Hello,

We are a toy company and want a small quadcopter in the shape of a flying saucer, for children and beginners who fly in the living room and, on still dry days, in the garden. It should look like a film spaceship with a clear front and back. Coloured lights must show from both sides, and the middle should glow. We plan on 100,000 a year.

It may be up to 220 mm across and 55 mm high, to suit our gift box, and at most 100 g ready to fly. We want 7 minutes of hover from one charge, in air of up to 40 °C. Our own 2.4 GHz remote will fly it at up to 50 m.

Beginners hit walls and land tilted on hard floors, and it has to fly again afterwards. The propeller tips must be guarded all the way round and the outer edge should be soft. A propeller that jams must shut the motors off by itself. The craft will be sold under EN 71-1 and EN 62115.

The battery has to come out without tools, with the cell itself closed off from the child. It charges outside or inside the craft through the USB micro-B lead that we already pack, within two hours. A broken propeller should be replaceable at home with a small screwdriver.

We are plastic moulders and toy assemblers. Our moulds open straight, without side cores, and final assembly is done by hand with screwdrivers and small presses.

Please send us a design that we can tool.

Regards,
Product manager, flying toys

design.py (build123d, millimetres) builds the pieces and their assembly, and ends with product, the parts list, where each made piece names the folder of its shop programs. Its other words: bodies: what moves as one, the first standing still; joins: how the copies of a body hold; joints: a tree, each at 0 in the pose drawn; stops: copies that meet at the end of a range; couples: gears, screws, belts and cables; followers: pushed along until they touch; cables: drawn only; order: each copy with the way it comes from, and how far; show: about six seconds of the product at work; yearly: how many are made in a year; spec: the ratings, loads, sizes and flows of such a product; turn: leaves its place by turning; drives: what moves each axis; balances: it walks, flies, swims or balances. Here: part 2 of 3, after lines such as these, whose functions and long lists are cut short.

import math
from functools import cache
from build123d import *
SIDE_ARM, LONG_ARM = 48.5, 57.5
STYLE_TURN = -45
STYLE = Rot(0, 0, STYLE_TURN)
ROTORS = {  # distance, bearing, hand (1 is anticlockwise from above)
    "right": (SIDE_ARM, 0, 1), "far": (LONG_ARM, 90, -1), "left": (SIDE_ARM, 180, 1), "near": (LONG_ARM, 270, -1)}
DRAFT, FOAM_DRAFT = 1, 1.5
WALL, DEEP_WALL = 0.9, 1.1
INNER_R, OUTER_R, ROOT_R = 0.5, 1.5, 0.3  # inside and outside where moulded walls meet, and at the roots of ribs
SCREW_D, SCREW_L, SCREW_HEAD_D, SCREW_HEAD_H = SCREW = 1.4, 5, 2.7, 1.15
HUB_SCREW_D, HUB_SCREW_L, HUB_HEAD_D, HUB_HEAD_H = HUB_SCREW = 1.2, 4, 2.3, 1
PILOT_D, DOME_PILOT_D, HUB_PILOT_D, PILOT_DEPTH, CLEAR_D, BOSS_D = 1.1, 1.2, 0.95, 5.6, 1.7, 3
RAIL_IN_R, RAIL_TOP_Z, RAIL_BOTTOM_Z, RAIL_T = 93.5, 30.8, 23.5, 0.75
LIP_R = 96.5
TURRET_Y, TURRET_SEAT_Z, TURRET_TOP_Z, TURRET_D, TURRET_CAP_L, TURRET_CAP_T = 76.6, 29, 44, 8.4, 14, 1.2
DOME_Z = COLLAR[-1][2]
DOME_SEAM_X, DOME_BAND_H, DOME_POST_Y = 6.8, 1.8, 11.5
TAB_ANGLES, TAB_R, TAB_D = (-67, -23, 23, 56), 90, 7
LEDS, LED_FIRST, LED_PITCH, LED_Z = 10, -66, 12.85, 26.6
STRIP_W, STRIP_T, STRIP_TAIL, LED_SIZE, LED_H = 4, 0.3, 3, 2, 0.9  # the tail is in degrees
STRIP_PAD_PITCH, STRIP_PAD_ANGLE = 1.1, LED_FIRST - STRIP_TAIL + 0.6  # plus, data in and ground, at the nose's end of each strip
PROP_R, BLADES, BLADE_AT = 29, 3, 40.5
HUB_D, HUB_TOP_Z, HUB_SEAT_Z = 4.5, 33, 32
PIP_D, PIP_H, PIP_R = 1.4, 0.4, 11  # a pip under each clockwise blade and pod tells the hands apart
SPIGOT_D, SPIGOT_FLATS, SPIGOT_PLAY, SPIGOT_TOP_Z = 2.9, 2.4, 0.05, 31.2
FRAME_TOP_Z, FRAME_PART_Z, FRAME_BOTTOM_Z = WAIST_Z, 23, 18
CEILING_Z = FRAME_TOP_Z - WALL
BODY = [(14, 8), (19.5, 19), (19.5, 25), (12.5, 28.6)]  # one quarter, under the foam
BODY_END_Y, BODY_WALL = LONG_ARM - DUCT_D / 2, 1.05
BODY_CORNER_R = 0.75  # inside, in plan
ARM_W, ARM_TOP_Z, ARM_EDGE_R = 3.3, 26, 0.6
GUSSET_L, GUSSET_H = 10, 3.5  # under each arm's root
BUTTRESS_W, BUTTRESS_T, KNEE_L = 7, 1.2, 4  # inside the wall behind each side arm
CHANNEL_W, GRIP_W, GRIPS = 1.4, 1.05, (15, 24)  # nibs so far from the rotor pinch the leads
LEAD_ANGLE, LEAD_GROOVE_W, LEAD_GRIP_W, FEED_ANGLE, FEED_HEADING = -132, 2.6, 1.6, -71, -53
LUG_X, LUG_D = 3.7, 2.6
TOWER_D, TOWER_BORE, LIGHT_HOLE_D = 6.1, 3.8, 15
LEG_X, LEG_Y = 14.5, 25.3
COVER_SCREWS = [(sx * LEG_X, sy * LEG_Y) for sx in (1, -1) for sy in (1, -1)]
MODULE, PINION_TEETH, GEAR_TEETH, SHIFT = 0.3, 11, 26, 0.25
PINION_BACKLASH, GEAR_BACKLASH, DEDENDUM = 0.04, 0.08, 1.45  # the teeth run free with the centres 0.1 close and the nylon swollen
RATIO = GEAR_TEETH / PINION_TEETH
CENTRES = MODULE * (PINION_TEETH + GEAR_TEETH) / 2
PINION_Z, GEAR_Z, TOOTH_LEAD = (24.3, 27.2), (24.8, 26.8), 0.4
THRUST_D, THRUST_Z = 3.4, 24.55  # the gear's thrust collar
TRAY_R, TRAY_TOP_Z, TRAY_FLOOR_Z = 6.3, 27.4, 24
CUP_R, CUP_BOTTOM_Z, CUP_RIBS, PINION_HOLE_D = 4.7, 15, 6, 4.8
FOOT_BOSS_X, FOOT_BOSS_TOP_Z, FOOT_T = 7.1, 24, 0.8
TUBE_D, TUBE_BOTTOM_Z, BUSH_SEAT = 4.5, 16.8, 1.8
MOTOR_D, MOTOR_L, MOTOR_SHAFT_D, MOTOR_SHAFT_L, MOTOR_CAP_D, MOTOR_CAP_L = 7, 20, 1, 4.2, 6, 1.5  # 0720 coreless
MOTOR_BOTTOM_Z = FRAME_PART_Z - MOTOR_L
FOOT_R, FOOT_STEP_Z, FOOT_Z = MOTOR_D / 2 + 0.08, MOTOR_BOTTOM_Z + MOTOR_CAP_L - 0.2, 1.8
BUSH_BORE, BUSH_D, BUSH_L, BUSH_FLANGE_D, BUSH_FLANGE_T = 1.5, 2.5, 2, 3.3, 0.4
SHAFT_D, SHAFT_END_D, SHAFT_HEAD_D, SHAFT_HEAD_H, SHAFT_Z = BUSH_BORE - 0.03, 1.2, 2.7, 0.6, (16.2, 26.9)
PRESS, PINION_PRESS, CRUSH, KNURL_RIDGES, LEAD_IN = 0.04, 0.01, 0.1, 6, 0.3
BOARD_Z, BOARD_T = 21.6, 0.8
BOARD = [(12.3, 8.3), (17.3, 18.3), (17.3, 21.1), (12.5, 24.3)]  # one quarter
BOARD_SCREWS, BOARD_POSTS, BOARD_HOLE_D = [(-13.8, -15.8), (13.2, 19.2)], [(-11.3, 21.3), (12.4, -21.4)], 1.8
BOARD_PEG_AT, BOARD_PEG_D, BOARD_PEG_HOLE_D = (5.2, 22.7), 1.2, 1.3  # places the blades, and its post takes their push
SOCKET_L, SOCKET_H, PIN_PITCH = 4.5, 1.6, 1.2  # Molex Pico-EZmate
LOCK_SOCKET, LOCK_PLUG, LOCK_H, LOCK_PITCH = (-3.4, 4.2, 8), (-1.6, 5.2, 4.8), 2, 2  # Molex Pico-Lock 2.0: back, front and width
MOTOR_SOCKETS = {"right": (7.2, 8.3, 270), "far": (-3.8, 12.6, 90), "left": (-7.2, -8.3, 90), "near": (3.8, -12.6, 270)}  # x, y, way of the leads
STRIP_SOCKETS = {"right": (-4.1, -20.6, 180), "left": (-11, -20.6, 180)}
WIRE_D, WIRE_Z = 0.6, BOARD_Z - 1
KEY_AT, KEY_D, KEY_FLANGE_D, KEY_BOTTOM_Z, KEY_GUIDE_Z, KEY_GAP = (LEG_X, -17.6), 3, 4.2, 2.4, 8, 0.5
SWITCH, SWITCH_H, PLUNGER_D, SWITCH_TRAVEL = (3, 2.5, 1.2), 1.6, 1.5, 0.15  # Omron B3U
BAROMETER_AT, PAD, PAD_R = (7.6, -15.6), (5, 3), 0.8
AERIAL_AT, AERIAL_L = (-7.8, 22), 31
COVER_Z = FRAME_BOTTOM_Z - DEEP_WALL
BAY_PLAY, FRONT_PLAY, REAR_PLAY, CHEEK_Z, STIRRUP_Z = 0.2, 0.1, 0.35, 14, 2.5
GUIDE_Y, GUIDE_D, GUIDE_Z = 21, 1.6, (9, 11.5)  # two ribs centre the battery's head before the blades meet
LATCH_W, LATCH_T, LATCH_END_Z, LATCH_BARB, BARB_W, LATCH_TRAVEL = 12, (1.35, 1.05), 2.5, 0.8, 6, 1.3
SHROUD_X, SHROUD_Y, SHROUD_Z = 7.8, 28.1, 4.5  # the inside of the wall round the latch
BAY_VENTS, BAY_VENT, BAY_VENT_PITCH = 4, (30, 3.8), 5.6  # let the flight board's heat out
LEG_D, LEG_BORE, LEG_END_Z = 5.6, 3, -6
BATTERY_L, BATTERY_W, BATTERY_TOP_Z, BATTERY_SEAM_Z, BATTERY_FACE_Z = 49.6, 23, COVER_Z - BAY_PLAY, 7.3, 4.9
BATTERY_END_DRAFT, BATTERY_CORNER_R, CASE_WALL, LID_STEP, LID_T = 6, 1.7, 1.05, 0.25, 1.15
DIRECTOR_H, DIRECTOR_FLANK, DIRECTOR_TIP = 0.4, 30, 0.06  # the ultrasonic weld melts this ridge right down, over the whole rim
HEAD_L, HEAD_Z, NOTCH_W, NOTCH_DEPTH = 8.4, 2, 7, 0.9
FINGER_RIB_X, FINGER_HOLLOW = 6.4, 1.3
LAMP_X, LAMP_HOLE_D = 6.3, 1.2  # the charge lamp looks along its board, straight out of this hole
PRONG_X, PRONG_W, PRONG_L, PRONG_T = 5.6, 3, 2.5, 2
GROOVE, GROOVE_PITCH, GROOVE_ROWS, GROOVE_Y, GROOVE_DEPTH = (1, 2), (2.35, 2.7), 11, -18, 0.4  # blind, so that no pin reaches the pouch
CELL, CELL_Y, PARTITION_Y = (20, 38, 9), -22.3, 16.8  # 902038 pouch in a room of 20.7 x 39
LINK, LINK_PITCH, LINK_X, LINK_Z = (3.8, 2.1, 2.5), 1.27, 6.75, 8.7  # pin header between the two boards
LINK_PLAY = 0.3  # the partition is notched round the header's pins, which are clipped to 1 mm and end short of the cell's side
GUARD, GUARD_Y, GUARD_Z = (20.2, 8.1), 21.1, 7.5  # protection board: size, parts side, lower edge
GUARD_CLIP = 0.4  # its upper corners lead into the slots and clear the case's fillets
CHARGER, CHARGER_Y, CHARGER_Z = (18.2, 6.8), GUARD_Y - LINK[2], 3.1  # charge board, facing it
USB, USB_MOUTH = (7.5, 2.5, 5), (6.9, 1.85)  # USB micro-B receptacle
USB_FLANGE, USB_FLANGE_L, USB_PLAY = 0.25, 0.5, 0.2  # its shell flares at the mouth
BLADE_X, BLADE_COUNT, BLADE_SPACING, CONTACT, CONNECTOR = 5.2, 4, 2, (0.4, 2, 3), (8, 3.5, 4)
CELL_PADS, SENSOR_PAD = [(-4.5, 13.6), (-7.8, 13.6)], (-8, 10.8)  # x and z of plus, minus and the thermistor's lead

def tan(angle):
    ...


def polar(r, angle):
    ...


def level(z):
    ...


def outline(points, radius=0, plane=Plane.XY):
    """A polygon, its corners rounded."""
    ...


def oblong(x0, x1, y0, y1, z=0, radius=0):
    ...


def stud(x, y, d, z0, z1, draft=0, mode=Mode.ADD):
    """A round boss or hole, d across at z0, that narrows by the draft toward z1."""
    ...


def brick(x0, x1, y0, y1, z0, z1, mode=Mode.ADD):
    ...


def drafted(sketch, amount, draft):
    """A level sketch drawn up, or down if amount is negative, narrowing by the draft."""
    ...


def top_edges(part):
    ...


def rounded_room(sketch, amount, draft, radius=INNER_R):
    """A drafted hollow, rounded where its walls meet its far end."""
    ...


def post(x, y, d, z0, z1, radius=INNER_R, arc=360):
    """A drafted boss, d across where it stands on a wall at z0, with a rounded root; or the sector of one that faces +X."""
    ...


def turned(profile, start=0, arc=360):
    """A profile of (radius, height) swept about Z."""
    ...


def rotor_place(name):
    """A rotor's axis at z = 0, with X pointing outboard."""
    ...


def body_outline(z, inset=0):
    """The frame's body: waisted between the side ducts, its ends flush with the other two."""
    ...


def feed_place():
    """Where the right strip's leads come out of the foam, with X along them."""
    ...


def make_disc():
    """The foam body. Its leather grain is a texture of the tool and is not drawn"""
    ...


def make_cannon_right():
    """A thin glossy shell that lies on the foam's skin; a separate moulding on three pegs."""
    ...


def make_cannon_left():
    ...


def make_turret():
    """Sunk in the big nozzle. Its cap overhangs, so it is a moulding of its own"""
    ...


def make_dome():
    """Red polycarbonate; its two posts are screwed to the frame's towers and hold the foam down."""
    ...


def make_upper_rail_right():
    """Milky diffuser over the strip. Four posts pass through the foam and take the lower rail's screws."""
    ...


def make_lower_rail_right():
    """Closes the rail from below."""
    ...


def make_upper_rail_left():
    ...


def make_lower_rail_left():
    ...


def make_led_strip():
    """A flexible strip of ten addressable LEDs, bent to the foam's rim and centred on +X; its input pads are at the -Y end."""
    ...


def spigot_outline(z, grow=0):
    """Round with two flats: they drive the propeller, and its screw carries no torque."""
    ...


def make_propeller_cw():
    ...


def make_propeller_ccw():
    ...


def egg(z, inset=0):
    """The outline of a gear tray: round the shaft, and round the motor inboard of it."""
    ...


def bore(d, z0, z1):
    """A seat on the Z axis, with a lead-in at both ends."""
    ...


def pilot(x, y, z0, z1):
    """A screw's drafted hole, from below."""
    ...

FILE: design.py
def crush_ribs(d, count, mouth, full, end):
    """V-ribs whose crests crush on a round part of diameter d: they rise from the seat's mouth and run straight to its end."""
    r = (d - CRUSH) / 2
    with BuildPart(mode=Mode.PRIVATE) as rib:
        loft([outline([(crest, 0), (r + 0.4, -0.45), (r + 0.4, 0.45)], plane=level(z)) for crest, z in ((r + 0.3, mouth), (r, full), (r, end))], ruled=True)
    with PolarLocations(0, count, 180 / count):
        add(rib.part)


@cache
def pod():
    """The open gear tray, with the motor's cup, the bushes' tube and the foot's boss under it."""
    with BuildPart() as part:
        add(drafted(egg(FRAME_PART_Z), TRAY_TOP_Z - FRAME_PART_Z, DRAFT))
        add(rounded_room(egg(TRAY_TOP_Z, WALL + 0.08), TRAY_FLOOR_Z - TRAY_TOP_Z, DRAFT), mode=Mode.SUBTRACT)
        stud(-CENTRES, 0, 2 * CUP_R, FRAME_PART_Z, CUP_BOTTOM_Z, 1.6)
        post(-CENTRES, 0, 2 * CUP_R - 0.1, FRAME_PART_Z, FRAME_PART_Z - 2 * INNER_R, arc=160)  # the cup's root, where the tray overhangs it
        post(0, 0, TUBE_D, FRAME_PART_Z, TUBE_BOTTOM_Z)
        stud(FOOT_BOSS_X, 0, BOSS_D + 0.3, FRAME_PART_Z, CUP_BOTTOM_Z, DRAFT)
        stud(FOOT_BOSS_X, 0, BOSS_D + 0.3, FRAME_PART_Z, FOOT_BOSS_TOP_Z, DRAFT)
        add(drafted(oblong(0, FOOT_BOSS_X, -0.5, 0.5, FRAME_PART_Z), -3, DRAFT))
        with Locations((-CENTRES, 0)):
            stud(0, 0, MOTOR_D + 0.34, CUP_BOTTOM_Z, FRAME_PART_Z, DRAFT, Mode.SUBTRACT)
            crush_ribs(MOTOR_D, CUP_RIBS, CUP_BOTTOM_Z + 0.1, CUP_BOTTOM_Z + 1.5, FRAME_PART_Z)
        stud(-CENTRES, 0, PINION_HOLE_D, FRAME_PART_Z, TRAY_FLOOR_Z, mode=Mode.SUBTRACT)
        r, low, high = (BUSH_D - PRESS) / 2, TUBE_BOTTOM_Z + BUSH_SEAT, TRAY_FLOOR_Z - BUSH_SEAT
        seats = [(r + LEAD_IN / 2, TUBE_BOTTOM_Z), (r, TUBE_BOTTOM_Z + LEAD_IN), (r, low), (r - 0.2, high),
                 (r, high), (r, TRAY_FLOOR_Z - LEAD_IN), (r + LEAD_IN / 2, TRAY_FLOOR_Z)]
        add(turned([(0, TUBE_BOTTOM_Z), *seats, (0, TRAY_FLOOR_Z)]), mode=Mode.SUBTRACT)
        pilot(FOOT_BOSS_X, 0, CUP_BOTTOM_Z, FOOT_BOSS_TOP_Z)
        notch = oblong(-CENTRES - CUP_R - 1, -CENTRES - 2, -CHANNEL_W / 2 - 0.1, CHANNEL_W / 2 + 0.1, CUP_BOTTOM_Z)
        add(drafted(notch, 3.5, DRAFT), mode=Mode.SUBTRACT)
        add(drafted(oblong(-3, 1, -2, 2, CUP_BOTTOM_Z), TUBE_BOTTOM_Z - CUP_BOTTOM_Z, DRAFT), mode=Mode.SUBTRACT)  # room for the shaft's head
    return part.part


def root_of(bearing):
    """Where an arm leaves the body's wall."""
    return BODY_END_Y if bearing % 180 else BODY[0][0]


def arm(distance, root):
    """A slim bar that runs out into the body's wall in a gusset."""
    with BuildPart() as bar:
        add(drafted(oblong(10, distance - CENTRES - CUP_R + 0.6, -ARM_W / 2, ARM_W / 2, FRAME_PART_Z), ARM_TOP_Z - FRAME_PART_Z, DRAFT))
        fillet(bar.edges().group_by(Axis.Z)[-1].filter_by(Axis.X), ARM_EDGE_R)
        with BuildPart():
            add(drafted(oblong(root - 0.6, root + GUSSET_L, -ARM_W / 2, ARM_W / 2, FRAME_PART_Z), -GUSSET_H, DRAFT))
            with BuildSketch(Plane.XZ):
                with BuildLine():
                    tip, heel = (root + GUSSET_L + 0.5, FRAME_PART_Z), (root - 0.3, FRAME_PART_Z - GUSSET_H)
                    TangentArc(tip, heel, tangent=(-1, -0.04))
                    Polyline(heel, (heel[0], 0), (tip[0], 0), tip)
                make_face()
            extrude(amount=ARM_W, both=True, mode=Mode.SUBTRACT)
    return bar.part


def buttress():
    """Doubles the wall behind a side arm, above the board, and carries the arm's back on up into the ceiling."""
    wall, roof, top = BODY[0][0] - BODY_WALL, ARM_TOP_Z - WALL, CEILING_Z + 0.3
    face = wall - BUTTRESS_T
    with BuildPart() as pad:
        plan = [(wall + 0.5, -BUTTRESS_W), (wall + 0.5, BUTTRESS_W), (face, BUTTRESS_W / 2), (face, -BUTTRESS_W / 2)]
        add(drafted(outline(plan, plane=level(top)), BOARD_Z + BOARD_T + 0.4 - top, DRAFT))
        knee = [(wall, roof), (face, roof), (wall - KNEE_L, CEILING_Z), (wall - KNEE_L, top), (wall, top)]
        extrude(outline(knee, plane=Plane.XZ), BUTTRESS_W / 2 - 0.2, both=True)
        add(arm_channel(SIDE_ARM), mode=Mode.SUBTRACT)
    return pad.part


def arm_channel(distance):
    """Open downward, from inside the body to the tray: the motor's leads lie in it."""
    with BuildPart() as channel:
        half = CHANNEL_W / 2 + (ARM_TOP_Z - WALL - FRAME_BOTTOM_Z) * tan(DRAFT)
        add(rounded_room(oblong(11, distance - CENTRES - CUP_R - 0.05, -half, half, FRAME_BOTTOM_Z), ARM_TOP_Z - WALL - FRAME_BOTTOM_Z, DRAFT))
        for x in GRIPS:
            for s in (1, -1):
                stud(distance - x, s * (GRIP_W + 0.8) / 2, 0.8, FRAME_PART_Z, ARM_TOP_Z, mode=Mode.SUBTRACT)
    return channel.part


def tower_places():
    return [polar(s * DOME_POST_Y, 90 + STYLE_TURN) for s in (1, -1)]


def body_plan(z, inset, radius):
    """The body's outline with its corners rounded; inside the wall it runs round the bosses of the cover's screws."""
    with BuildSketch(level(z)) as plan:
        add(body_outline(0, inset))
        if inset:
            with Locations(*COVER_SCREWS):
                Circle(BOSS_D / 2 - 0.04, mode=Mode.SUBTRACT)
        offset(amount=-radius)
        offset(amount=radius)
    return plan.sketch


def arm_roots(part):
    """The edges along which the arms leave the body's wall."""
    def at_root(edge):
        ends = [sorted((abs(p.X), abs(p.Y))) for p in (edge @ 0, edge @ 1)]
        root = root_of(0 if abs(edge.center().X) > ARM_W else 90)
        return all(across < ARM_W / 2 + 0.01 and abs(along - root) < 0.3 and FRAME_BOTTOM_Z + 0.1 < edge.center().Z < ARM_TOP_Z + 0.01 for across, along in ends)
    return part.edges().filter_by(at_root)


@cache
def make_frame():
    """One moulding: the body that houses the board, four arms and four pods."""
    with BuildPart() as frame:
        plan = body_plan(FRAME_PART_Z, 0, BODY_CORNER_R + BODY_WALL)
        add(drafted(plan, FRAME_BOTTOM_Z - FRAME_PART_Z, DRAFT))
        for x in (LUG_X, -LUG_X):
            for s in (1, -1):
                stud(x, s * (BODY_END_Y + 0.4), LUG_D, FRAME_PART_Z, FRAME_PART_Z - 1.2, DRAFT)
        add(drafted(plan, FRAME_TOP_Z - FRAME_PART_Z, DRAFT))
        fillet(top_edges(frame), OUTER_R)
        for x, y in tower_places():
            post(x, y, TOWER_D, FRAME_TOP_Z, DOME_Z)
        add([Rot(0, 0, bearing) * arm(distance, root_of(bearing)) for distance, bearing, _ in ROTORS.values()])
        fillet(arm_roots(frame), INNER_R)
        add([rotor_place(name) * pod() for name in ROTORS])
        with Locations(*[rotor_place(name) for name, (_, _, hand) in ROTORS.items() if hand < 0]):
            stud(1.5, TRAY_R - 2, PIP_D, FRAME_PART_Z, FRAME_PART_Z - PIP_H, 5)
        with BuildPart(mode=Mode.SUBTRACT):
            add(rounded_room(body_plan(FRAME_BOTTOM_Z, BODY_WALL, BODY_CORNER_R), CEILING_Z - FRAME_BOTTOM_Z, DRAFT))
            for x, y in tower_places():
                stud(x, y, TOWER_BORE, CEILING_Z, DOME_Z - WALL, DRAFT)
                stud(x, y, CLEAR_D, DOME_Z - WALL, DOME_Z)
            stud(0, 0, LIGHT_HOLE_D, CEILING_Z, FRAME_TOP_Z)
            for distance, bearing, _ in ROTORS.values():
                with Locations(Rot(0, 0, bearing)):
                    add(arm_channel(distance))
            with Locations(Rot(0, 0, LEAD_ANGLE)):
                add(drafted(oblong(22, 33, -LEAD_GROOVE_W / 2 - 0.2, LEAD_GROOVE_W / 2 + 0.2, FRAME_BOTTOM_Z), BOARD_Z - FRAME_BOTTOM_Z, 3))
        with PolarLocations(0, 2):
            add(buttress())
        seat = BOARD_Z + BOARD_T
        with BuildPart():  # the board's bosses, posts and peg
            for places, d in ((BOARD_SCREWS, BOSS_D + 0.2), (BOARD_POSTS, 1.4), ([BOARD_PEG_AT], BOARD_PEG_D + 1)):
                for x, y in places:
                    post(x, y, d, CEILING_Z, seat, ROOT_R)
            stud(*BOARD_PEG_AT, BOARD_PEG_D, seat, BOARD_Z)
            stud(*BOARD_PEG_AT, BOARD_PEG_D, BOARD_Z, BOARD_Z - 0.5, 25)
        for places, z, end in ((COVER_SCREWS, FRAME_BOTTOM_Z, CEILING_Z), (BOARD_SCREWS, seat, FRAME_TOP_Z)):
            for x, y in places:
                pilot(x, y, z, end)
    return frame.part


def foot_room():
    """The motor's seat in the foot, and the groove for its leads."""
    with BuildPart() as room, Locations((-CENTRES, 0)):
        floor = FOOT_Z + FOOT_T
        add(turned([(0, floor), (2.9, floor), (3.12, MOTOR_BOTTOM_Z - 0.1), (3.15, FOOT_STEP_Z), (FOOT_R, FOOT_STEP_Z), (FOOT_R + 0.12, CUP_BOTTOM_Z), (0, CUP_BOTTOM_Z)]))
        add(drafted(oblong(-FOOT_R - 0.95, -2, -0.95, 0.95, CUP_BOTTOM_Z), floor + 0.1 - CUP_BOTTOM_Z, DRAFT))
    return room.part


@cache
def make_foot():
    """Covers the motor's lower end and its leads, and props a tilted craft. Drawn about the rotor's axis."""
    top, step, room = CUP_BOTTOM_Z, FOOT_STEP_Z, FOOT_R
    with BuildPart() as foot:
        with BuildSketch(level(top)):
            with Locations((FOOT_BOSS_X, 0)):
                Circle(BOSS_D / 2 + 0.3)
            Polygon((-CENTRES, -3.6), (FOOT_BOSS_X, -BOSS_D / 2 - 0.3), (FOOT_BOSS_X, BOSS_D / 2 + 0.3), (-CENTRES, 3.6), align=None)
        extrude(amount=-FOOT_T)
        extrude(outline([(-2, top - 0.4), (-2, top - 5), (FOOT_BOSS_X - 2.8, top - 1), (FOOT_BOSS_X - 2.8, top - 0.4)], plane=Plane.XZ), FOOT_T / 2, both=True)
        with Locations((-CENTRES, 0)):
            with BuildPart(mode=Mode.PRIVATE) as cup:
                add(turned([(0, FOOT_Z), (3.9, FOOT_Z), (3.95, step - 1.4), (room + FOOT_T, step - 0.6), (room + FOOT_T + 0.15, top), (0, top)]))
                fillet(cup.edges().sort_by(Axis.Z)[0], 1)
            add(cup.part)
            add(drafted(oblong(-room - 1.75, -2, -1.75, 1.75, top, 0.8), FOOT_Z + 0.1 - top, DRAFT))
        add(foot_room(), mode=Mode.SUBTRACT)
        stud(FOOT_BOSS_X, 0, CLEAR_D, top - FOOT_T, top, mode=Mode.SUBTRACT)
    return foot.part


# ================================================================ drive
def teeth(count, shift, backlash, z):
    """Involute teeth of 20 degrees, one of them on +X."""
    pitch_r = MODULE * count / 2
    base_r, tip_r, root_r = pitch_r * math.cos(math.radians(20)), pitch_r + MODULE * (1 + shift), pitch_r - MODULE * (DEDENDUM - shift)
    half = (MODULE * (math.pi / 2 + 2 * shift * tan(20)) - backlash) / (2 * pitch_r)

    def involute(r):
        pressure = math.acos(min(base_r / r, 1))
        return math.tan(pressure) - pressure

    flank = [(r, math.degrees(half + involute(pitch_r) - involute(r))) for r in (root_r + (tip_r - root_r) * f for f in (0, 0.3, 0.55, 0.8, 1))]
    with BuildSketch(level(z)) as wheel:
        with BuildLine():
            for k in range(count):
                at, gap = 360 * k / count, 180 / count
                for s in (1, -1):
                    Spline(*[polar(r, at + s * a) for r, a in flank])
                ThreePointArc(*[polar(tip_r, at + s * flank[-1][1]) for s in (-1, 0, 1)])
                ThreePointArc(*[polar(root_r, at + gap + s * (gap - flank[0][1])) for s in (-1, 0, 1)])
        make_face()
    return wheel.sketch


@cache
def make_pinion():
    """Pressed on until the punch meets the shaft's end. Its teeth are pointed both ways, so that they find the gear's gaps."""
    (z0, z1), r = PINION_Z, MODULE * (PINION_TEETH / 2 + 1 + SHIFT)
    with BuildPart() as pinion:
        extrude(teeth(PINION_TEETH, SHIFT, PINION_BACKLASH, z0), z1 - z0, dir=(0, 0, 1))
        add(turned([(0, z0), (r - 0.5, z0), (r + 0.05, z0 + TOOTH_LEAD), (r + 0.05, z1 - TOOTH_LEAD), (r - 0.5, z1), (0, z1)]), mode=Mode.INTERSECT)
        bore(MOTOR_SHAFT_D - PINION_PRESS, z0, z1)
    return pinion.part


@cache
def make_gear():
    """The shaft's knurl goes into a blind bore, whose floor stops the press and sets the end float; the propeller's screw goes in from above."""
    r = (SHAFT_END_D - PRESS) / 2
    with BuildPart() as gear:
        extrude(teeth(GEAR_TEETH, -SHIFT, GEAR_BACKLASH, GEAR_Z[0]), GEAR_Z[1] - GEAR_Z[0], dir=(0, 0, 1))
        stud(0, 0, THRUST_D, THRUST_Z, GEAR_Z[0])
        loft([spigot_outline(GEAR_Z[1]), spigot_outline(SPIGOT_TOP_Z - LEAD_IN), spigot_outline(SPIGOT_TOP_Z, -LEAD_IN / 2)], ruled=True)
        add(turned([(0, THRUST_Z), (r + LEAD_IN / 2, THRUST_Z), (r, THRUST_Z + LEAD_IN), (r, SHAFT_Z[1]), (0, SHAFT_Z[1])]), mode=Mode.SUBTRACT)
        stud(0, 0, HUB_PILOT_D, HUB_SEAT_Z - HUB_SCREW_L - 0.5, SPIGOT_TOP_Z, mode=Mode.SUBTRACT)
    return gear.part


def shaft_profile(journal=SHAFT_D):
    (z0, z1), r, end, head = SHAFT_Z, journal / 2, SHAFT_END_D / 2, SHAFT_HEAD_D / 2
    return [(0, z0 - SHAFT_HEAD_H), (head - 0.2, z0 - SHAFT_HEAD_H), (head, z0 - SHAFT_HEAD_H + 0.2), (head, z0), (r, z0),
            (r, THRUST_Z - 0.15), (end, THRUST_Z), (end, z1 - LEAD_IN), (end - 0.15, z1), (0, z1)]


@cache
def make_shaft():
    """Hardened, and ground where it runs. Its head bears on the lower bush and carries the rotor's lift. The knurl on its thin end is not drawn"""
    with BuildPart() as shaft:
        revolve(outline(shaft_profile(), plane=Plane.XZ), Axis.Z)
    return shaft.part


def knurl(bore_d, z0, z1):
    """Straight ridges on the Z axis, whose crests cut into a bore of that diameter."""
    with BuildPart(mode=Mode.PRIVATE) as ridge:
        extrude(outline([((bore_d + CRUSH) / 2, 0), (bore_d / 2 - 0.03, 0.08), (bore_d / 2 - 0.03, -0.08)], plane=level(z0)), z1 - z0)
    with PolarLocations(0, KNURL_RIDGES):
        add(ridge.part)


@cache
def make_bush():
    """Flange on z = 0, knurled body below."""
    with BuildPart() as bush:
        stud(0, 0, BUSH_FLANGE_D, 0, BUSH_FLANGE_T)
        stud(0, 0, BUSH_D, BUSH_FLANGE_T - BUSH_L, 0)
        knurl(BUSH_D - PRESS, BUSH_FLANGE_T - BUSH_L + LEAD_IN, 0)
        stud(0, 0, BUSH_BORE, -BUSH_L, BUSH_L, mode=Mode.SUBTRACT)
    return bush.part


@cache
def make_motor_can():
    """Can, inner magnet and brush cap; the front face is z = 0."""
    r, cap, hole = MOTOR_D / 2, MOTOR_CAP_L - MOTOR_L, MOTOR_SHAFT_D / 2 + 0.02
    with BuildPart() as can:
        add(turned([(hole, 0), (r - 0.3, 0), (r, -0.3), (r, cap), (MOTOR_CAP_D / 2, cap), (MOTOR_CAP_D / 2, -MOTOR_L), (0, -MOTOR_L),
                    (0, cap), (r - 0.35, cap), (r - 0.35, -0.8), (2.5, -0.8), (2.5, -15), (hole, -15)]))
    return can.part


@cache
def make_motor_armature():
    """Shaft with its straight knurl, commutator and the bell-shaped winding."""
    r = MOTOR_SHAFT_D / 2
    with BuildPart() as armature:
        add(turned([(0, MOTOR_SHAFT_L), (r - 0.1, MOTOR_SHAFT_L), (r, MOTOR_SHAFT_L - 0.2), (r, -15.1), (2.65, -15.1), (2.65, -1.5), (3, -1.5),
                    (3, -16.2), (0.8, -16.2), (0.8, MOTOR_CAP_L - MOTOR_L + 0.1), (0, MOTOR_CAP_L - MOTOR_L + 0.1)]))
        knurl(MOTOR_SHAFT_D - PINION_PRESS, PINION_Z[0] + LEAD_IN - FRAME_PART_Z, PINION_Z[1] - LEAD_IN - FRAME_PART_Z)
    return armature.part


@cache
def make_screw(d, length, head_d, head_h):
    r, head = d / 2, head_d / 2
    with BuildPart() as screw:
        add(turned([(0, -length), (0.1 * d, -length), (r, 0.8 * d - length), (r, 0), (head, 0), (head, head_h - 0.45), (head - 0.4, head_h), (0, head_h)]))
        with BuildSketch(level(head_h)):
            Rectangle(d, d / 4)
            Rectangle(d / 4, d)
        extrude(amount=-d / 2, mode=Mode.SUBTRACT)
    return screw.part


# ================================================================ flight board
def board_points():
    right = [(x, -y) for x, y in BOARD[::-1]] + BOARD
    return right + [(-x, y) for x, y in right[::-1]]


@cache
def make_flight_board():
    with BuildPart() as board:
        extrude(outline(board_points()), BOARD_T)
        for x, y in BOARD_SCREWS:
            stud(x, y, BOARD_HOLE_D, 0, BOARD_T, mode=Mode.SUBTRACT)
        stud(*BOARD_PEG_AT, BOARD_PEG_HOLE_D, 0, BOARD_T, mode=Mode.SUBTRACT)
    return board.part


@cache
def make_motor_plug():
    """Hangs under z = 0, its leads toward +X. It slides in along the board, and a barb on each side locks it."""
    back, front, width = LOCK_PLUG
    with BuildPart() as plug:
        brick(back, front, -width / 2, width / 2, 0.35 - LOCK_H, -0.35)
        extrude(outline([(1.4, -width / 2), (3, -width / 2 - 0.4), (3, width / 2 + 0.4), (1.4, width / 2)], plane=level(-LOCK_H / 2)), 0.4, both=True)
    return plug.part


@cache
def make_motor_socket():
    back, front, width = LOCK_SOCKET
    with BuildPart() as socket:
        brick(back, front, -width / 2, width / 2, -LOCK_H, 0)
        add(make_motor_plug(), mode=Mode.SUBTRACT)
    return socket.part


@cache
def make_strip_plug():
    """Hangs under z = 0, its three leads toward +X; a rib on each side clicks into the socket."""
    half = 1.5 * PIN_PITCH + 0.4
    with BuildPart() as plug:
        brick(0.6 - SOCKET_L / 2, SOCKET_L / 2, -half, half, -SOCKET_H, -0.4)
        brick(-0.8, 0.8, -half - 0.3, half + 0.3, -1, -0.4)
    return plug.part


@cache
def make_strip_socket():
    half = 1.5 * PIN_PITCH + 0.9
    with BuildPart() as socket:
        brick(-SOCKET_L / 2, SOCKET_L / 2, -half, half, -SOCKET_H, 0)
        add(make_strip_plug(), mode=Mode.SUBTRACT)
    return socket.part


@cache
def make_switch():
    """Hangs under z = 0."""
    with BuildPart() as switch:
        brick(-SWITCH[1] / 2, SWITCH[1] / 2, -SWITCH[0] / 2, SWITCH[0] / 2, -SWITCH[2], 0)
        stud(0, 0, PLUNGER_D + 0.1, -SWITCH[2], -0.6, mode=Mode.SUBTRACT)
    return switch.part


@cache
def make_plunger():
    with BuildPart() as plunger:
        stud(0, 0, PLUNGER_D, -SWITCH_H, -0.6 - SWITCH_TRAVEL)
    return plunger.part


@cache
def make_key():
    """The power button, long enough to stand clear of the battery; its flange lies on the belly cover at z = 0, and its stem ends short of the switch."""
    with BuildPart() as key:
        stud(0, 0, KEY_D, 0, KEY_BOTTOM_Z - FRAME_BOTTOM_Z, 0.5)
        fillet(key.edges().sort_by(Axis.Z)[0], 0.5)
        stud(0, 0, KEY_FLANGE_D, 0, WALL, DRAFT)
        stud(0, 0, 2, WALL, BOARD_Z - SWITCH_H - KEY_GAP - FRAME_BOTTOM_Z, DRAFT)
    return key.part


@cache
def make_pad():
    """Open-cell foam against light and rotor wash. It is stuck to the frame: its dry face lies lightly on the barometer, whose port breathes through it."""
    with BuildPart() as pad:
        extrude(oblong(-PAD[0] / 2, PAD[0] / 2, -PAD[0] / 2, PAD[0] / 2, 0, PAD_R), PAD[1])
    return pad.part


def blade_xs():
    return [(k - (BLADE_COUNT - 1) / 2) * BLADE_SPACING for k in range(BLADE_COUNT)]


@cache
def make_blade_header():
    """Hangs under the flight board; two blades to a pole reach down into the battery."""
    end, half = GUARD_Z + GUARD[1] - CONTACT[2] - BOARD_Z, CONTACT[1] / 2
    with BuildPart() as header:
        brick(-CONNECTOR[0] / 2, CONNECTOR[0] / 2, -CONNECTOR[1] / 2, CONNECTOR[1] / 2, FRAME_BOTTOM_Z + 0.3 - BOARD_Z, 0)
        for x in blade_xs():
            blade = [(-half, -1), (-half, end + 0.8), (0.5 - half, end), (half - 0.5, end), (half, end + 0.8), (half, -1)]
            extrude(outline(blade, plane=Plane.YZ.offset(x)), CONTACT[0] / 2, both=True)
    return header.part


@cache
def make_blade_socket():
    """Its mouth is z = 0, where each slot has a lead-in; the protection board lies on its +Y side."""
    half = CONTACT[0] / 2
    with BuildPart() as socket:
        brick(-CONNECTOR[0] / 2, CONNECTOR[0] / 2, -CONNECTOR[1] / 2, CONNECTOR[1] / 2, -CONNECTOR[2], 0)
        for x in blade_xs():
            side = [(half + 0.5, 0), (half, -0.8), (half, -CONTACT[2] - 0.4)]
            slot = [(x + u, z) for u, z in side] + [(x - u, z) for u, z in side[::-1]]
            extrude(outline(slot, plane=Plane.XZ.offset(-CONTACT[1] / 2 - 0.3)), CONNECTOR[1], mode=Mode.SUBTRACT)
    return socket.part


# ================================================================ belly cover and battery module
BLADE_Y = GUARD_Y - CONNECTOR[1] / 2
BAY_X, BAY_Y, BAY_FRONT = BATTERY_W / 2 + BAY_PLAY, BATTERY_L / 2 + REAR_PLAY, -BATTERY_L / 2 - FRONT_PLAY
CATCH_Z = BATTERY_FACE_Z - 0.1


def blade_window(top):
    """Long toward the front, where the blades pass as the battery swings, and chamfered under z = top."""
    half, front, back = CONNECTOR[0] / 2 - 0.1, PARTITION_Y + 0.5, BLADE_Y + 1.5
    brick(BLADE_X - half, BLADE_X + half, front, back, top - DEEP_WALL - 0.1, top, Mode.SUBTRACT)
    add(drafted(oblong(BLADE_X - half - 0.4, BLADE_X + half + 0.4, front - 0.4, back + 0.4, top), -0.4, 45), mode=Mode.SUBTRACT)


def hanging(x0, x1, y0, y1, z):
    """A wall under the belly cover, down to z."""
    grow = (COVER_Z - z) * tan(0.5)
    add(drafted(oblong(x0 - grow, x1 + grow, y0 - grow, y1 + grow, COVER_Z), z - COVER_Z, 0.5))


def stirrup_window(side):
    x = side * PRONG_X
    return drafted(oblong(x - PRONG_W / 2 - 0.85, x + PRONG_W / 2 + 0.85, BAY_FRONT - 4, BAY_FRONT + 1.4, FRAME_BOTTOM_Z), BATTERY_SEAM_Z - FRAME_BOTTOM_Z, 3)


def latch():
    """A wide leaf, with a barb as narrow as the notch in the battery's head."""
    (root, end), tip = LATCH_T, BATTERY_L / 2 - LATCH_BARB
    back = [(BAY_Y + 0.13 + end, LATCH_END_Z), (BAY_Y + root, COVER_Z)]
    leaf = [(BAY_Y, COVER_Z), (BAY_Y + 0.13, LATCH_END_Z)]
    barb = [(BAY_Y, COVER_Z), (BAY_Y - 0.15, CATCH_Z), (tip, CATCH_Z), (tip, CATCH_Z - 0.5), (BAY_Y + 0.13, LATCH_END_Z)]
    with BuildPart() as spring:
        for side, width, draft in ((leaf, LATCH_W, DRAFT), (barb, BARB_W, 3)):
            with BuildPart():
                extrude(outline(side + back, plane=Plane.YZ), LATCH_W, both=True)
                add(drafted(oblong(-width / 2, width / 2, 20, 30, COVER_Z), LATCH_END_Z - COVER_Z, draft), mode=Mode.INTERSECT)
    return spring.part


def key_bore():
    with BuildPart() as hole:
        stud(*KEY_AT, KEY_D + 0.3, FRAME_BOTTOM_Z, KEY_GUIDE_Z, 0.5)
    return hole.part

@cache
def make_belly_cover():
    """Closes the frame, carries the legs, and is the battery's bay: two windows in its front wall take the prongs, and a latch the head."""
    nose, cheek = BAY_FRONT - DEEP_WALL, BAY_X + 0.1
    with BuildPart() as cover:
        extrude(body_outline(COVER_Z, 0.2), DEEP_WALL, dir=(0, 0, 1))
        brick(-BAY_X - 1, BAY_X + 1, BAY_Y, SHROUD_Y, COVER_Z, FRAME_BOTTOM_Z)
        brick(-SHROUD_X - DEEP_WALL - 0.3, SHROUD_X + DEEP_WALL + 0.3, BAY_Y, SHROUD_Y + DEEP_WALL + 0.3, COVER_Z, FRAME_BOTTOM_Z)
        with BuildPart():  # cheeks, deeper beside the battery's head
            for s in (1, -1):
                hanging(*sorted((s * cheek, s * (cheek + DEEP_WALL))), -LEG_Y, LEG_Y, GUIDE_Z[0])
            edge = [(-LEG_Y - 1, CHEEK_Z), (GUIDE_Y - 6, CHEEK_Z), (GUIDE_Y - 2, GUIDE_Z[0]), (GUIDE_Y - 2, 0), (-LEG_Y - 1, 0)]
            extrude(outline(edge, plane=Plane.YZ), BATTERY_W, both=True, mode=Mode.SUBTRACT)
        hanging(-BAY_X - 0.8, BAY_X + 0.8, nose, BAY_FRONT - 0.05, STIRRUP_Z)
        hanging(-SHROUD_X - DEEP_WALL, SHROUD_X + DEEP_WALL, SHROUD_Y, SHROUD_Y + DEEP_WALL, SHROUD_Z)
        hanging(-0.6, 0.6, BAY_Y + 0.15 + LATCH_T[1] + LATCH_TRAVEL, SHROUD_Y + 0.5, SHROUD_Z)  # the latch's stop
        for s in (1, -1):
            add(stirrup_window(s), mode=Mode.SUBTRACT)
            hanging(*sorted((s * SHROUD_X, s * (BAY_X + 0.8))), BAY_Y, BAY_Y + DEEP_WALL, SHROUD_Z)
            hanging(*sorted((s * SHROUD_X, s * (SHROUD_X + DEEP_WALL))), BAY_Y, SHROUD_Y + DEEP_WALL, SHROUD_Z)
            x = s * (BATTERY_W + GUIDE_D) / 2
            stud(x, GUIDE_Y, GUIDE_D, COVER_Z, GUIDE_Z[1], 0.5)
            stud(x, GUIDE_Y, GUIDE_D - 2 * (COVER_Z - GUIDE_Z[1]) * tan(0.5), *GUIDE_Z[::-1], 7)
            wall = BODY[0][0] - BODY_WALL
            for y in (-5, 5):  # pilots inside the frame's walls
                add(drafted(oblong(*sorted((s * (wall - 0.1), s * (wall - 1.1))), y - 1.5, y + 1.5, FRAME_BOTTOM_Z), 1.2, 5))
            add(drafted(oblong(-11.2, -9.2, *sorted((s * 25.4, s * 26.4)), FRAME_BOTTOM_Z), 1.2, 5))
        add(latch())
        brick(-BARB_W / 2 - 0.1, BARB_W / 2 + 0.1, BAY_Y - 2.55, BAY_Y, COVER_Z, FRAME_BOTTOM_Z, Mode.SUBTRACT)
        blade_window(FRAME_BOTTOM_Z)
        with BuildSketch(level(COVER_Z)), GridLocations(BAY_VENT_PITCH, 0, BAY_VENTS, 1):
            SlotOverall(*BAY_VENT, rotation=90)
        extrude(amount=DEEP_WALL, mode=Mode.SUBTRACT)
        stud(*KEY_AT, LEG_D - 0.1, COVER_Z, KEY_GUIDE_Z, 0.5)
        add(key_bore(), mode=Mode.SUBTRACT)
        for x, y in COVER_SCREWS:
            stud(x, y, LEG_D + 0.1, COVER_Z, FRAME_BOTTOM_Z)
            stud(x, y, LEG_D, COVER_Z, LEG_END_Z, 0.5)
            stud(x, y, LEG_BORE + 2 * (COVER_Z - LEG_END_Z) * tan(0.5), LEG_END_Z, COVER_Z, 0.5, Mode.SUBTRACT)
            stud(x, y, CLEAR_D + 0.1, COVER_Z, FRAME_BOTTOM_Z, mode=Mode.SUBTRACT)
    return cover.part


def battery_outline(z, inset=0, end=0):
    """The module's plan; end draws its head end in."""
    x, y = BATTERY_W / 2 - inset, BATTERY_L / 2 - inset
    return oblong(-x, x, -y, y - end, z, max(BATTERY_CORNER_R - inset, 0.3))


def case_body(inset=0):
    top = BATTERY_TOP_Z - inset
    rise = top - BATTERY_SEAM_Z
    with BuildPart() as body:
        loft([battery_outline(BATTERY_SEAM_Z, inset), battery_outline(top, inset + rise * tan(0.6), rise * tan(BATTERY_END_DRAFT))])
        fillet(top_edges(body), max(OUTER_R - inset, INNER_R))
    return body.part


def case_rib(x0, x1, y0, y1, z):
    """A rib that hangs from the case's roof down to z."""
    return drafted(oblong(*sorted((x0, x1)), y0, y1, BATTERY_TOP_Z), z - BATTERY_TOP_Z, 0.5)


def case_room():
    """The room in the case, with the partition that shields the pouch from the sockets, and the protection board's slots."""
    with BuildPart() as room:
        add(case_body(CASE_WALL))
        add(case_rib(CELL_PADS[0][0] + 1, BATTERY_W, PARTITION_Y - 0.6, PARTITION_Y + 0.6, BATTERY_SEAM_Z), mode=Mode.SUBTRACT)
        roots = room.edges().filter_by(lambda e: abs(e.center().Y - PARTITION_Y) < 0.7 and e.center().Z > BATTERY_SEAM_Z + 1)
        fillet(roots.filter_by(lambda e: e.center().X > CELL_PADS[0][0] + 2), ROOT_R)
        for s in (1, -1):
            for y0, y1 in ((GUARD_Y - 1.1, GUARD_Y - 0.08), (GUARD_Y + BOARD_T + 0.08, BATTERY_L)):
                add(case_rib(s * (GUARD[0] / 2 - 0.8), s * BATTERY_W, y0, y1, BATTERY_SEAM_Z), mode=Mode.SUBTRACT)
        for x in (-2.4, 0.2):  # take the push of the USB plug
            add(case_rib(x - 0.6, x + 0.6, PARTITION_Y, CHARGER_Y + 0.3, CHARGER_Z + CHARGER[1] + 0.15), mode=Mode.SUBTRACT)
        half, top = LINK[0] / 2 + LINK_PLAY, LINK_Z + LINK[1] / 2 + LINK_PLAY  # the notch for the header's pins
        add(drafted(oblong(LINK_X - half, LINK_X + half, PARTITION_Y - 1, CHARGER_Y, BATTERY_SEAM_Z), top - BATTERY_SEAM_Z, DRAFT))
    return room.part


@cache
def make_battery_case():
    """The deep half, open downward, with the two prongs and the slots for the protection board."""
    with BuildPart() as case:
        add(case_body())
        for s in (1, -1):
            prong = oblong(s * PRONG_X - PRONG_W / 2, s * PRONG_X + PRONG_W / 2, -BATTERY_L / 2 - PRONG_L, -BATTERY_L / 2 + 0.5, BATTERY_SEAM_Z, 0.4)
            add(drafted(prong, PRONG_T, 5))
        add(case_room(), mode=Mode.SUBTRACT)
        blade_window(BATTERY_TOP_Z)
    return case.part


def lid_body(inset=0):
    """Face plate and head, with the notch in which the latch catches under the plate's edge."""
    x, y = BATTERY_W / 2 - LID_STEP - inset, BATTERY_L / 2 - LID_STEP - inset
    thick = LID_T * inset / CASE_WALL
    face = BATTERY_FACE_Z + thick
    with BuildPart() as body:
        add(drafted(battery_outline(BATTERY_SEAM_Z, LID_STEP + inset), face - BATTERY_SEAM_Z, DRAFT))
        head = oblong(-x + 0.2, x - 0.2, BATTERY_L / 2 - HEAD_L + inset, y - 0.2, face, 2.2 - inset)
        add(drafted(head, HEAD_Z + inset - face, 3))
        notch = oblong(-NOTCH_W / 2 - thick - 0.1, NOTCH_W / 2 + thick + 0.1, BATTERY_L / 2 - NOTCH_DEPTH - thick - 0.1, BATTERY_L, HEAD_Z)
        add(drafted(notch, face - HEAD_Z, DRAFT), mode=Mode.SUBTRACT)
    return body.part


def energy_director():
    """The ridge on the lid's rim as moulded, drawn into the case's rim: the weld melts it away."""
    middle = (LID_STEP + CASE_WALL) / 2
    with BuildPart() as ridge:
        add(drafted(battery_outline(BATTERY_SEAM_Z, middle - DIRECTOR_TIP / 2 - DIRECTOR_H * tan(DIRECTOR_FLANK)), DIRECTOR_H, DIRECTOR_FLANK))
        add(drafted(battery_outline(BATTERY_SEAM_Z + DIRECTOR_H, middle + DIRECTOR_TIP / 2), -DIRECTOR_H, DIRECTOR_FLANK), mode=Mode.SUBTRACT)
    return ridge.part


def face_grooves():
    """Rows of two and four in turn."""
    dx, dy = GROOVE_PITCH
    return [(k * dx, GROOVE_Y + row * dy) for row in range(GROOVE_ROWS) for k in ((-3, -1, 1, 3) if row % 2 else (-2, 2))]


@cache
def make_battery_lid():
    """The grooved face, closed over the cell, and the raised head, in which the charging socket opens. As welded, its whole rim lies on the case's."""
    with BuildPart() as lid:
        add(lid_body())
        step = BATTERY_L / 2 - HEAD_L
        rib = [(step + 0.4, HEAD_Z + 0.4), (step - 1, HEAD_Z + 0.8), (step - 2.6, BATTERY_FACE_Z + 0.1), (step + 0.4, BATTERY_FACE_Z + 0.1)]
        for s in (1, -1):  # finger ribs against the head
            extrude(outline(rib, plane=Plane.YZ.offset(s * FINGER_RIB_X)), 0.6, both=True)
        with BuildSketch(level(BATTERY_FACE_Z)):  # the hollow for a fingertip between them
            with BuildLine():
                tips = [(s * FINGER_RIB_X, step - FINGER_HOLLOW - 0.15) for s in (1, -1)]
                ThreePointArc(tips[0], (0, step - 0.15), tips[1])
                Polyline(tips[1], (-FINGER_RIB_X, step + 0.6), (FINGER_RIB_X, step + 0.6), tips[0])
            make_face()
        extrude(amount=HEAD_Z + 0.8 - BATTERY_FACE_Z, dir=(0, 0, 1), taper=3)
        brick(-NOTCH_W / 2, NOTCH_W / 2, BATTERY_L / 2 - NOTCH_DEPTH, BATTERY_L / 2, BATTERY_FACE_Z, BATTERY_SEAM_Z)  # the latch's lip
        add(lid_body(CASE_WALL), mode=Mode.SUBTRACT)
        inner = BATTERY_L / 2 - CASE_WALL - 0.08
        tongue = [(0, BATTERY_FACE_Z + 0.5), (0, BATTERY_SEAM_Z + 1), (0.4, BATTERY_SEAM_Z + 1), (WALL, BATTERY_SEAM_Z), (WALL, BATTERY_FACE_Z + 0.5)]
        with BuildPart() as pilot_lip:  # pilots into the case, sloped toward the cell
            extrude(outline([(y - inner, z) for y, z in tongue], plane=Plane.YZ), BATTERY_W / 2 - CASE_WALL - 0.15, both=True)
            fillet(pilot_lip.edges().filter_by(Axis.Z).group_by(Axis.Y)[0], ROOT_R)
        for s in (1, -1):
            brick(s * 4.3, s * 8.8, inner - 1.1, inner - 0.12, HEAD_Z + 0.5, BATTERY_SEAM_Z + 1)
            for (x0, x1), (y0, y1), top in (((8.4, 10.4), (CHARGER_Y + 0.1, CHARGER_Y + 1.2), BATTERY_SEAM_Z),  # ribs that hold the two boards
                                            ((6, 7.1), (GUARD_Y - 0.3, inner - 0.5), GUARD_Z - 0.1)):
                add(drafted(oblong(*sorted((s * x0, s * x1)), y0, y1, HEAD_Z + 0.5), top - HEAD_Z - 0.5, 0.7))
        with BuildSketch(level(BATTERY_FACE_Z)):
            with Locations(*face_grooves()):
                SlotOverall(GROOVE[1], GROOVE[0], rotation=90)
        extrude(amount=GROOVE_DEPTH, mode=Mode.SUBTRACT)
        gap = USB_FLANGE + USB_PLAY
        brick(-USB[0] / 2 - gap, USB[0] / 2 + gap, CHARGER_Y - gap, CHARGER_Y + USB[1] + gap, HEAD_Z, HEAD_Z + CASE_WALL, Mode.SUBTRACT)
        stud(LAMP_X, CHARGER_Y + 0.4, LAMP_HOLE_D, HEAD_Z, HEAD_Z + CASE_WALL, mode=Mode.SUBTRACT)
        add(energy_director())
    return lid.part


@cache
def make_cell():
    with BuildPart() as cell:
        Box(*CELL, align=(Align.CENTER, Align.MIN, Align.MAX))
        fillet(cell.edges().filter_by(Axis.Y), 1.5)
    return cell.part


def upright_points(width, height, clip=0):
    """A board that stands in the battery's head: its lower edge is y = 0, and its parts side +Z. clip cuts its upper corners."""
    right = list(dict.fromkeys([(width / 2, 0), (width / 2, height - clip), (width / 2 - clip, height)]))
    return right + [(-x, y) for x, y in right[::-1]]


@cache
def make_protection_board():
    with BuildPart() as board:
        extrude(outline(upright_points(*GUARD, GUARD_CLIP)), BOARD_T)
    return board.part


@cache
def make_charge_board():
    """Apart from the protection board, so that the charger's heat stays in the head."""
    with BuildPart() as board:
        extrude(outline(upright_points(*CHARGER)), BOARD_T)
    return board.part


def link_xs():
    return [-LINK_PITCH, 0, LINK_PITCH]


@cache
def make_link():
    """The header's insulator, along Y; its three pins are soldered through both boards and are not drawn"""
    with BuildPart() as link:
        brick(-LINK[0] / 2, LINK[0] / 2, 0, LINK[2], -LINK[1] / 2, LINK[1] / 2)
    return link.part


def usb_outline(z, grow=0):
    return oblong(-USB[0] / 2 - grow, USB[0] / 2 + grow, -USB[1] - grow, grow, z, 0.4 + grow)


@cache
def make_usb():
    """Its mouth is z = 0; the charge board lies on its +Y side, and the flange overhangs that board's edge."""
    with BuildPart() as usb:
        loft([usb_outline(0, USB_FLANGE), usb_outline(USB_FLANGE_L), usb_outline(USB[2])], ruled=True)
        x, y0, y1 = USB_MOUTH[0] / 2, -(USB[1] + USB_MOUTH[1]) / 2, -(USB[1] - USB_MOUTH[1]) / 2
        extrude(outline([(-x, y0), (x, y0), (x, y1 - 0.75), (x - 0.75, y1), (0.75 - x, y1), (-x, y1 - 0.75)]), 3.5, mode=Mode.SUBTRACT)
        brick(-2.5, 2.5, y0 + 0.3, y0 + 0.9, 0.8, 3.5)
    return usb.part


# ================================================================ assembly
FLIP, UPRIGHT, ABOUT = Rot(180, 0, 0), Rot(90, 0, 0), Rot(0, 0, 180)
STAND = Pos(0, 0, -LEG_END_Z)  # the legs reach below the level from which the parts are drawn: this sets them on the floor
STRIP_MIDDLE = LED_FIRST + (LEDS - 1) * LED_PITCH / 2


def rotor_turn(name):
    """How far a rotor stands turned from +X."""
    return BLADE_AT if ROTORS[name][2] > 0 else 180 - BLADE_AT


def spun(name):
    return Pos(rotor_place(name).position) * Rot(0, 0, rotor_turn(name))


def motor_place(name):
    return rotor_place(name) * Pos(-CENTRES, 0, 0)


def meshed(name):
    """The pinion's place, its teeth in the gear's gaps."""
    gear = rotor_turn(name) - ROTORS[name][1] - 180 / GEAR_TEETH
    return motor_place(name) * Rot(0, 0, -gear * RATIO)


def under_board(x, y, way=0):
    return Pos(x, y, BOARD_Z) * Rot(0, 0, way)


def flank(hand):
    """The right strip's place, or the left one's: that is turned over, so that both begin at the nose."""
    return STYLE if hand > 0 else STYLE * Pos(0, 0, 2 * LED_Z) * Rot(0, 180, 0)


def rail_screws():
    return [STYLE * Pos(s * x, y, RAIL_BOTTOM_Z) * FLIP for s in (1, -1) for x, y in (polar(TAB_R, angle) for angle in TAB_ANGLES)]


if __name__ == "__main__":
    screw, bush = make_screw(*SCREW), make_bush()
    assembly = Compound(children=[
        STAND * make_frame(),  # Frame-1
        STAND * STYLE * make_disc(),  # Disc-1
        STAND * STYLE * make_cannon_right(),  # Cannon right-1
        STAND * STYLE * make_cannon_left(),  # Cannon left-1
        STAND * STYLE * Pos(0, TURRET_Y, TURRET_SEAT_Z) * make_turret(),  # Turret-1
        STAND * STYLE * Pos(0, 0, DOME_Z) * make_dome(),  # Dome-1
        STAND * STYLE * make_upper_rail_right(),  # Upper light rail right-1
        STAND * STYLE * make_upper_rail_left(),  # Upper light rail left-1
        STAND * STYLE * make_lower_rail_right(),  # Lower light rail right-1
        STAND * STYLE * make_lower_rail_left(),  # Lower light rail left-1
        *[STAND * flank(hand) * Rot(0, 0, STRIP_MIDDLE) * make_led_strip() for hand in (1, -1)],  # LED strip
        *[STAND * motor_place(name) * Pos(0, 0, FRAME_PART_Z) * make_motor_can() for name in ROTORS],  # Motor can
        *[STAND * meshed(name) * Pos(0, 0, FRAME_PART_Z) * make_motor_armature() for name in ROTORS],  # Motor armature
        *[STAND * meshed(name) * make_pinion() for name in ROTORS],  # Pinion
        *[STAND * spun(name) * make_gear() for name in ROTORS],  # Rotor gear
        *[STAND * spun(name) * make_shaft() for name in ROTORS],  # Rotor shaft
        *[STAND * rotor_place(name) * at * bush for at in (Pos(0, 0, TRAY_FLOOR_Z), Pos(0, 0, TUBE_BOTTOM_Z) * FLIP) for name in ROTORS],  # Bush
        *[STAND * spun(name) * make_propeller_ccw() for name in ("right", "left")],  # Propeller CCW
        *[STAND * spun(name) * make_propeller_cw() for name in ("far", "near")],  # Propeller CW
        *[STAND * rotor_place(name) * make_foot() for name in ROTORS],  # Foot
        STAND * Pos(0, 0, BOARD_Z) * make_flight_board(),  # Flight board-1
        *[STAND * under_board(*at) * make_motor_socket() for at in MOTOR_SOCKETS.values()],  # Motor socket
        *[STAND * under_board(*at) * make_motor_plug() for at in MOTOR_SOCKETS.values()],  # Motor plug
        *[STAND * under_board(*at) * make_strip_socket() for at in STRIP_SOCKETS.values()],  # Strip socket
        *[STAND * under_board(*at) * make_strip_plug() for at in STRIP_SOCKETS.values()],  # Strip plug
        STAND * under_board(BLADE_X, BLADE_Y) * make_blade_header(),  # Blade header-1
        STAND * under_board(*KEY_AT) * make_switch(),  # Power switch-1
        STAND * under_board(*KEY_AT) * make_plunger(),  # Switch plunger-1
        STAND * Pos(*KEY_AT, FRAME_BOTTOM_Z) * make_key(),  # Power button-1
        STAND * Pos(*BAROMETER_AT, CEILING_Z - PAD[1]) * make_pad(),  # Barometer pad-1
        STAND * make_belly_cover(),  # Belly cover-1
        STAND * make_battery_case(),  # Battery case-1
        STAND * make_battery_lid(),  # Battery lid-1
        STAND * Pos(0, CELL_Y, BATTERY_TOP_Z - CASE_WALL) * make_cell(),  # Cell-1
        STAND * Pos(0, GUARD_Y + BOARD_T, GUARD_Z) * UPRIGHT * make_protection_board(),  # Protection board-1
        STAND * Pos(BLADE_X, BLADE_Y, GUARD_Z + GUARD[1]) * make_blade_socket(),  # Blade socket-1
        STAND * Pos(LINK_X, CHARGER_Y, LINK_Z) * make_link(),  # Board link-1
        STAND * Pos(0, CHARGER_Y - BOARD_T, CHARGER_Z) * ABOUT * UPRIGHT * make_charge_board(),  # Charge board-1
        STAND * Pos(0, CHARGER_Y, HEAD_Z + 0.4) * ABOUT * make_usb(),  # USB socket-1
        *[STAND * spun(name) * Pos(0, 0, HUB_SEAT_Z) * make_screw(*HUB_SCREW) for name in ROTORS],  # Hub screw
        *[STAND * rotor_place(name) * Pos(FOOT_BOSS_X, 0, CUP_BOTTOM_Z - FOOT_T) * FLIP * screw for name in ROTORS],  # Foot screw
        *[STAND * at * screw for at in rail_screws()],  # Rail screw
        *[STAND * Pos(x, y, DOME_Z - WALL) * FLIP * screw for x, y in tower_places()],  # Dome screw
        *[STAND * Pos(x, y, BOARD_Z) * FLIP * screw for x, y in BOARD_SCREWS],  # Board screw
        *[STAND * Pos(x, y, COVER_Z) * FLIP * screw for x, y in COVER_SCREWS],  # Cover screw
    ])


# ================================================================ wiring
def point(body, place, at, way):
    """A point of a cable and its direction there, given in the coordinates of place."""
    p = (place * Pos(*at)).position
    return [body, [round(v, 2) for v in p], [round(v, 3) for v in ((place * Pos(*at) * Pos(*way)).position - p).normalized()]]


def motor_lead(name, side, colour):
    """From the brush cap up the foot's groove, along the arm's channel, and down to the plug; side 1 is its pin 1, plus."""
    distance, bearing, _ = ROTORS[name]
    motor, wall, y = distance - CENTRES, root_of(bearing), side * WIRE_D / 2
    beside, outside, channel = motor - MOTOR_D / 2 - 0.45, motor - CUP_R - 0.5, ARM_TOP_Z - WALL - 0.6
    way = [((motor - MOTOR_CAP_D / 2, y, MOTOR_BOTTOM_Z + 0.2), (-1, 0, 0.7)), ((beside, y, MOTOR_BOTTOM_Z + 2.2), (0, 0, 1)),
           ((beside, y, CUP_BOTTOM_Z - 0.4), (0, 0, 1)), ((outside, y, CUP_BOTTOM_Z + 4.2), (0, 0, 1)), ((outside, y, channel - 2.2), (0, 0, 1)),
           ((outside - 2.2, y, channel), (-1, 0, 0)), ((wall + 6.5, y, channel), (-1, 0, 0)), ((wall - 1, y, WIRE_Z), (-1, 0, 0))]
    plug = point("craft", under_board(*MOTOR_SOCKETS[name]), (LOCK_PLUG[1], side * LOCK_PITCH / 2, WIRE_Z - BOARD_Z), (-1, 0, 0))
    return {"d": WIRE_D, "finish": f"{colour} plastic", "through": [point("craft", Rot(0, 0, bearing), *p) for p in way] + [plug]}


def strip_lead(name, side, colour):
    """From the plug through the frame's wall, the nose's web and pocket and a groove to the rim, and round to a pad at the strip's input end."""
    hand = 1 if name == "right" else -1
    socket, y, z = under_board(*STRIP_SOCKETS[name]), side * WIRE_D, WIRE_Z - (hand > 0)  # the right one's pass under the left one's socket
    pad, r = LED_Z + hand * side * STRIP_PAD_PITCH, LIP_R + STRIP_T + 0.1 + WIRE_D / 2
    through = [point("craft", socket, (SOCKET_L / 2, side * PIN_PITCH, WIRE_Z - BOARD_Z), (1, 0, 0))]
    if hand > 0:
        through += [point("craft", under_board(*STRIP_SOCKETS["left"]), (u, side * PIN_PITCH, z - BOARD_Z), (1, 0, 0)) for u in (-1.6, SOCKET_L / 2)]
    through += [point("craft", Rot(0, 0, LEAD_ANGLE), (x, y, z), (1, 0, 0)) for x in (28.5, 48)]
    feed = [point("craft", feed_place(), at, way) for at, way in (((-25, hand * y, 23.2), (1, 0, 0.1)), ((-14, hand * y, 24.6), (1, 0, 0.15)), ((-0.9, 0, pad), (1, 0, 0)))]
    feed += [point("craft", Rot(0, 0, angle), (r, 0, pad), (0, 1, 0)) for angle in (FEED_ANGLE + 1.1, STRIP_PAD_ANGLE)]
    through += [point("craft", STYLE, (hand * at[0], *at[1:]), (hand * way[0], *way[1:])) for _, at, way in feed]
    return {"d": WIRE_D, "finish": f"{colour} plastic", "through": through}


def cell_lead(x, z, d, colour):
    return {"d": d, "finish": f"{colour} silicone", "through": [["craft", [x, y, z], [0, 1, 0]] for y in (CELL_Y + CELL[1], GUARD_Y)]}


def aerial():
    """A quarter wave of wire, laid along the frame's wall above the board."""
    (x, y), z = AERIAL_AT, CEILING_Z - 1.4
    way = [([x, y, BOARD_Z + BOARD_T], [0, 0, 1]), ([x, y - 2.4, z], [0, -1, 0]),
           ([x - 3.2, y - 13, z], [0, -1, 0]), ([x - 3.2, y - AERIAL_L + 1.5, z], [0, -1, 0])]
    return {"d": WIRE_D, "finish": "white plastic", "through": [["craft", at, direction] for at, direction in way]}


def lifted(cable):
    """A cable, set on the floor with the parts."""
    return {**cable, "through": [[body, [x, y, round(z - LEG_END_Z, 2)], way] for body, (x, y, z), way in cable["through"]]}


# ================================================================ product
UP, DOWN, FORE, AFT = [0, 0, 1], [0, 0, -1], [0, -1, 0], [0, 1, 0]
BLACK, TEAL = "#161618 plastic", "#35b8bf plastic"
MILKY = "clear"  # natural PP lets the light through but is milky
PROPELLERS = {"right": "Propeller CCW-1", "far": "Propeller CW-1", "left": "Propeller CCW-2", "near": "Propeller CW-2"}
NUMBERED = list(enumerate(ROTORS, 1))
MOTOR = "coreless brushed DC motor 0720, 3.7 V, 18000 rpm/V, 1.7 A, 5 W, knurled shaft, reversible, clockwise with red on plus"
TACT_SWITCH = "tactile switch Omron B3U-1000P"
SWING = 18  # how far the battery swings down about its prongs


def made(name, material, finish):
    return {name: {"folder": name.lower().replace(" ", "_"), "material": material, "finish": finish}}


def bought(name, what, material, finish, grams):
    return {name: {"bought": what, "material": material, "finish": finish, "grams": grams}}


def copies(name, last, first=1):
    return [f"{name}-{k}" for k in range(first, last + 1)]


def put(names, way, travel):
    return {"put": names, "from": way, "travel": travel}


def axis_of(place, z):
    return [round(v, 2) for v in (STAND * place * Pos(0, 0, z)).position]


def outward(angle):
    return [*(round(v, 3) for v in polar(1, angle + STYLE_TURN)), 0]


def throttle(turns, seconds):
    return {"move": {f"{name} rotor": 360 * n * ROTORS[name][2] for name, n in zip(ROTORS, turns)}, "seconds": seconds, "steady": True}


product = {
    "name": "UFO toy quadcopter drone",
    "yearly": 100000,
    "balances": True,
    "pieces": {
        **made("Frame", "PC-ABS", BLACK),  # its arms spring back from a tilted landing
        **made("Disc", "foam", "#2b2b2e plastic"),  # expanded polypropylene
        **made("Cannon right", "ABS", BLACK),
        **made("Cannon left", "ABS", BLACK),
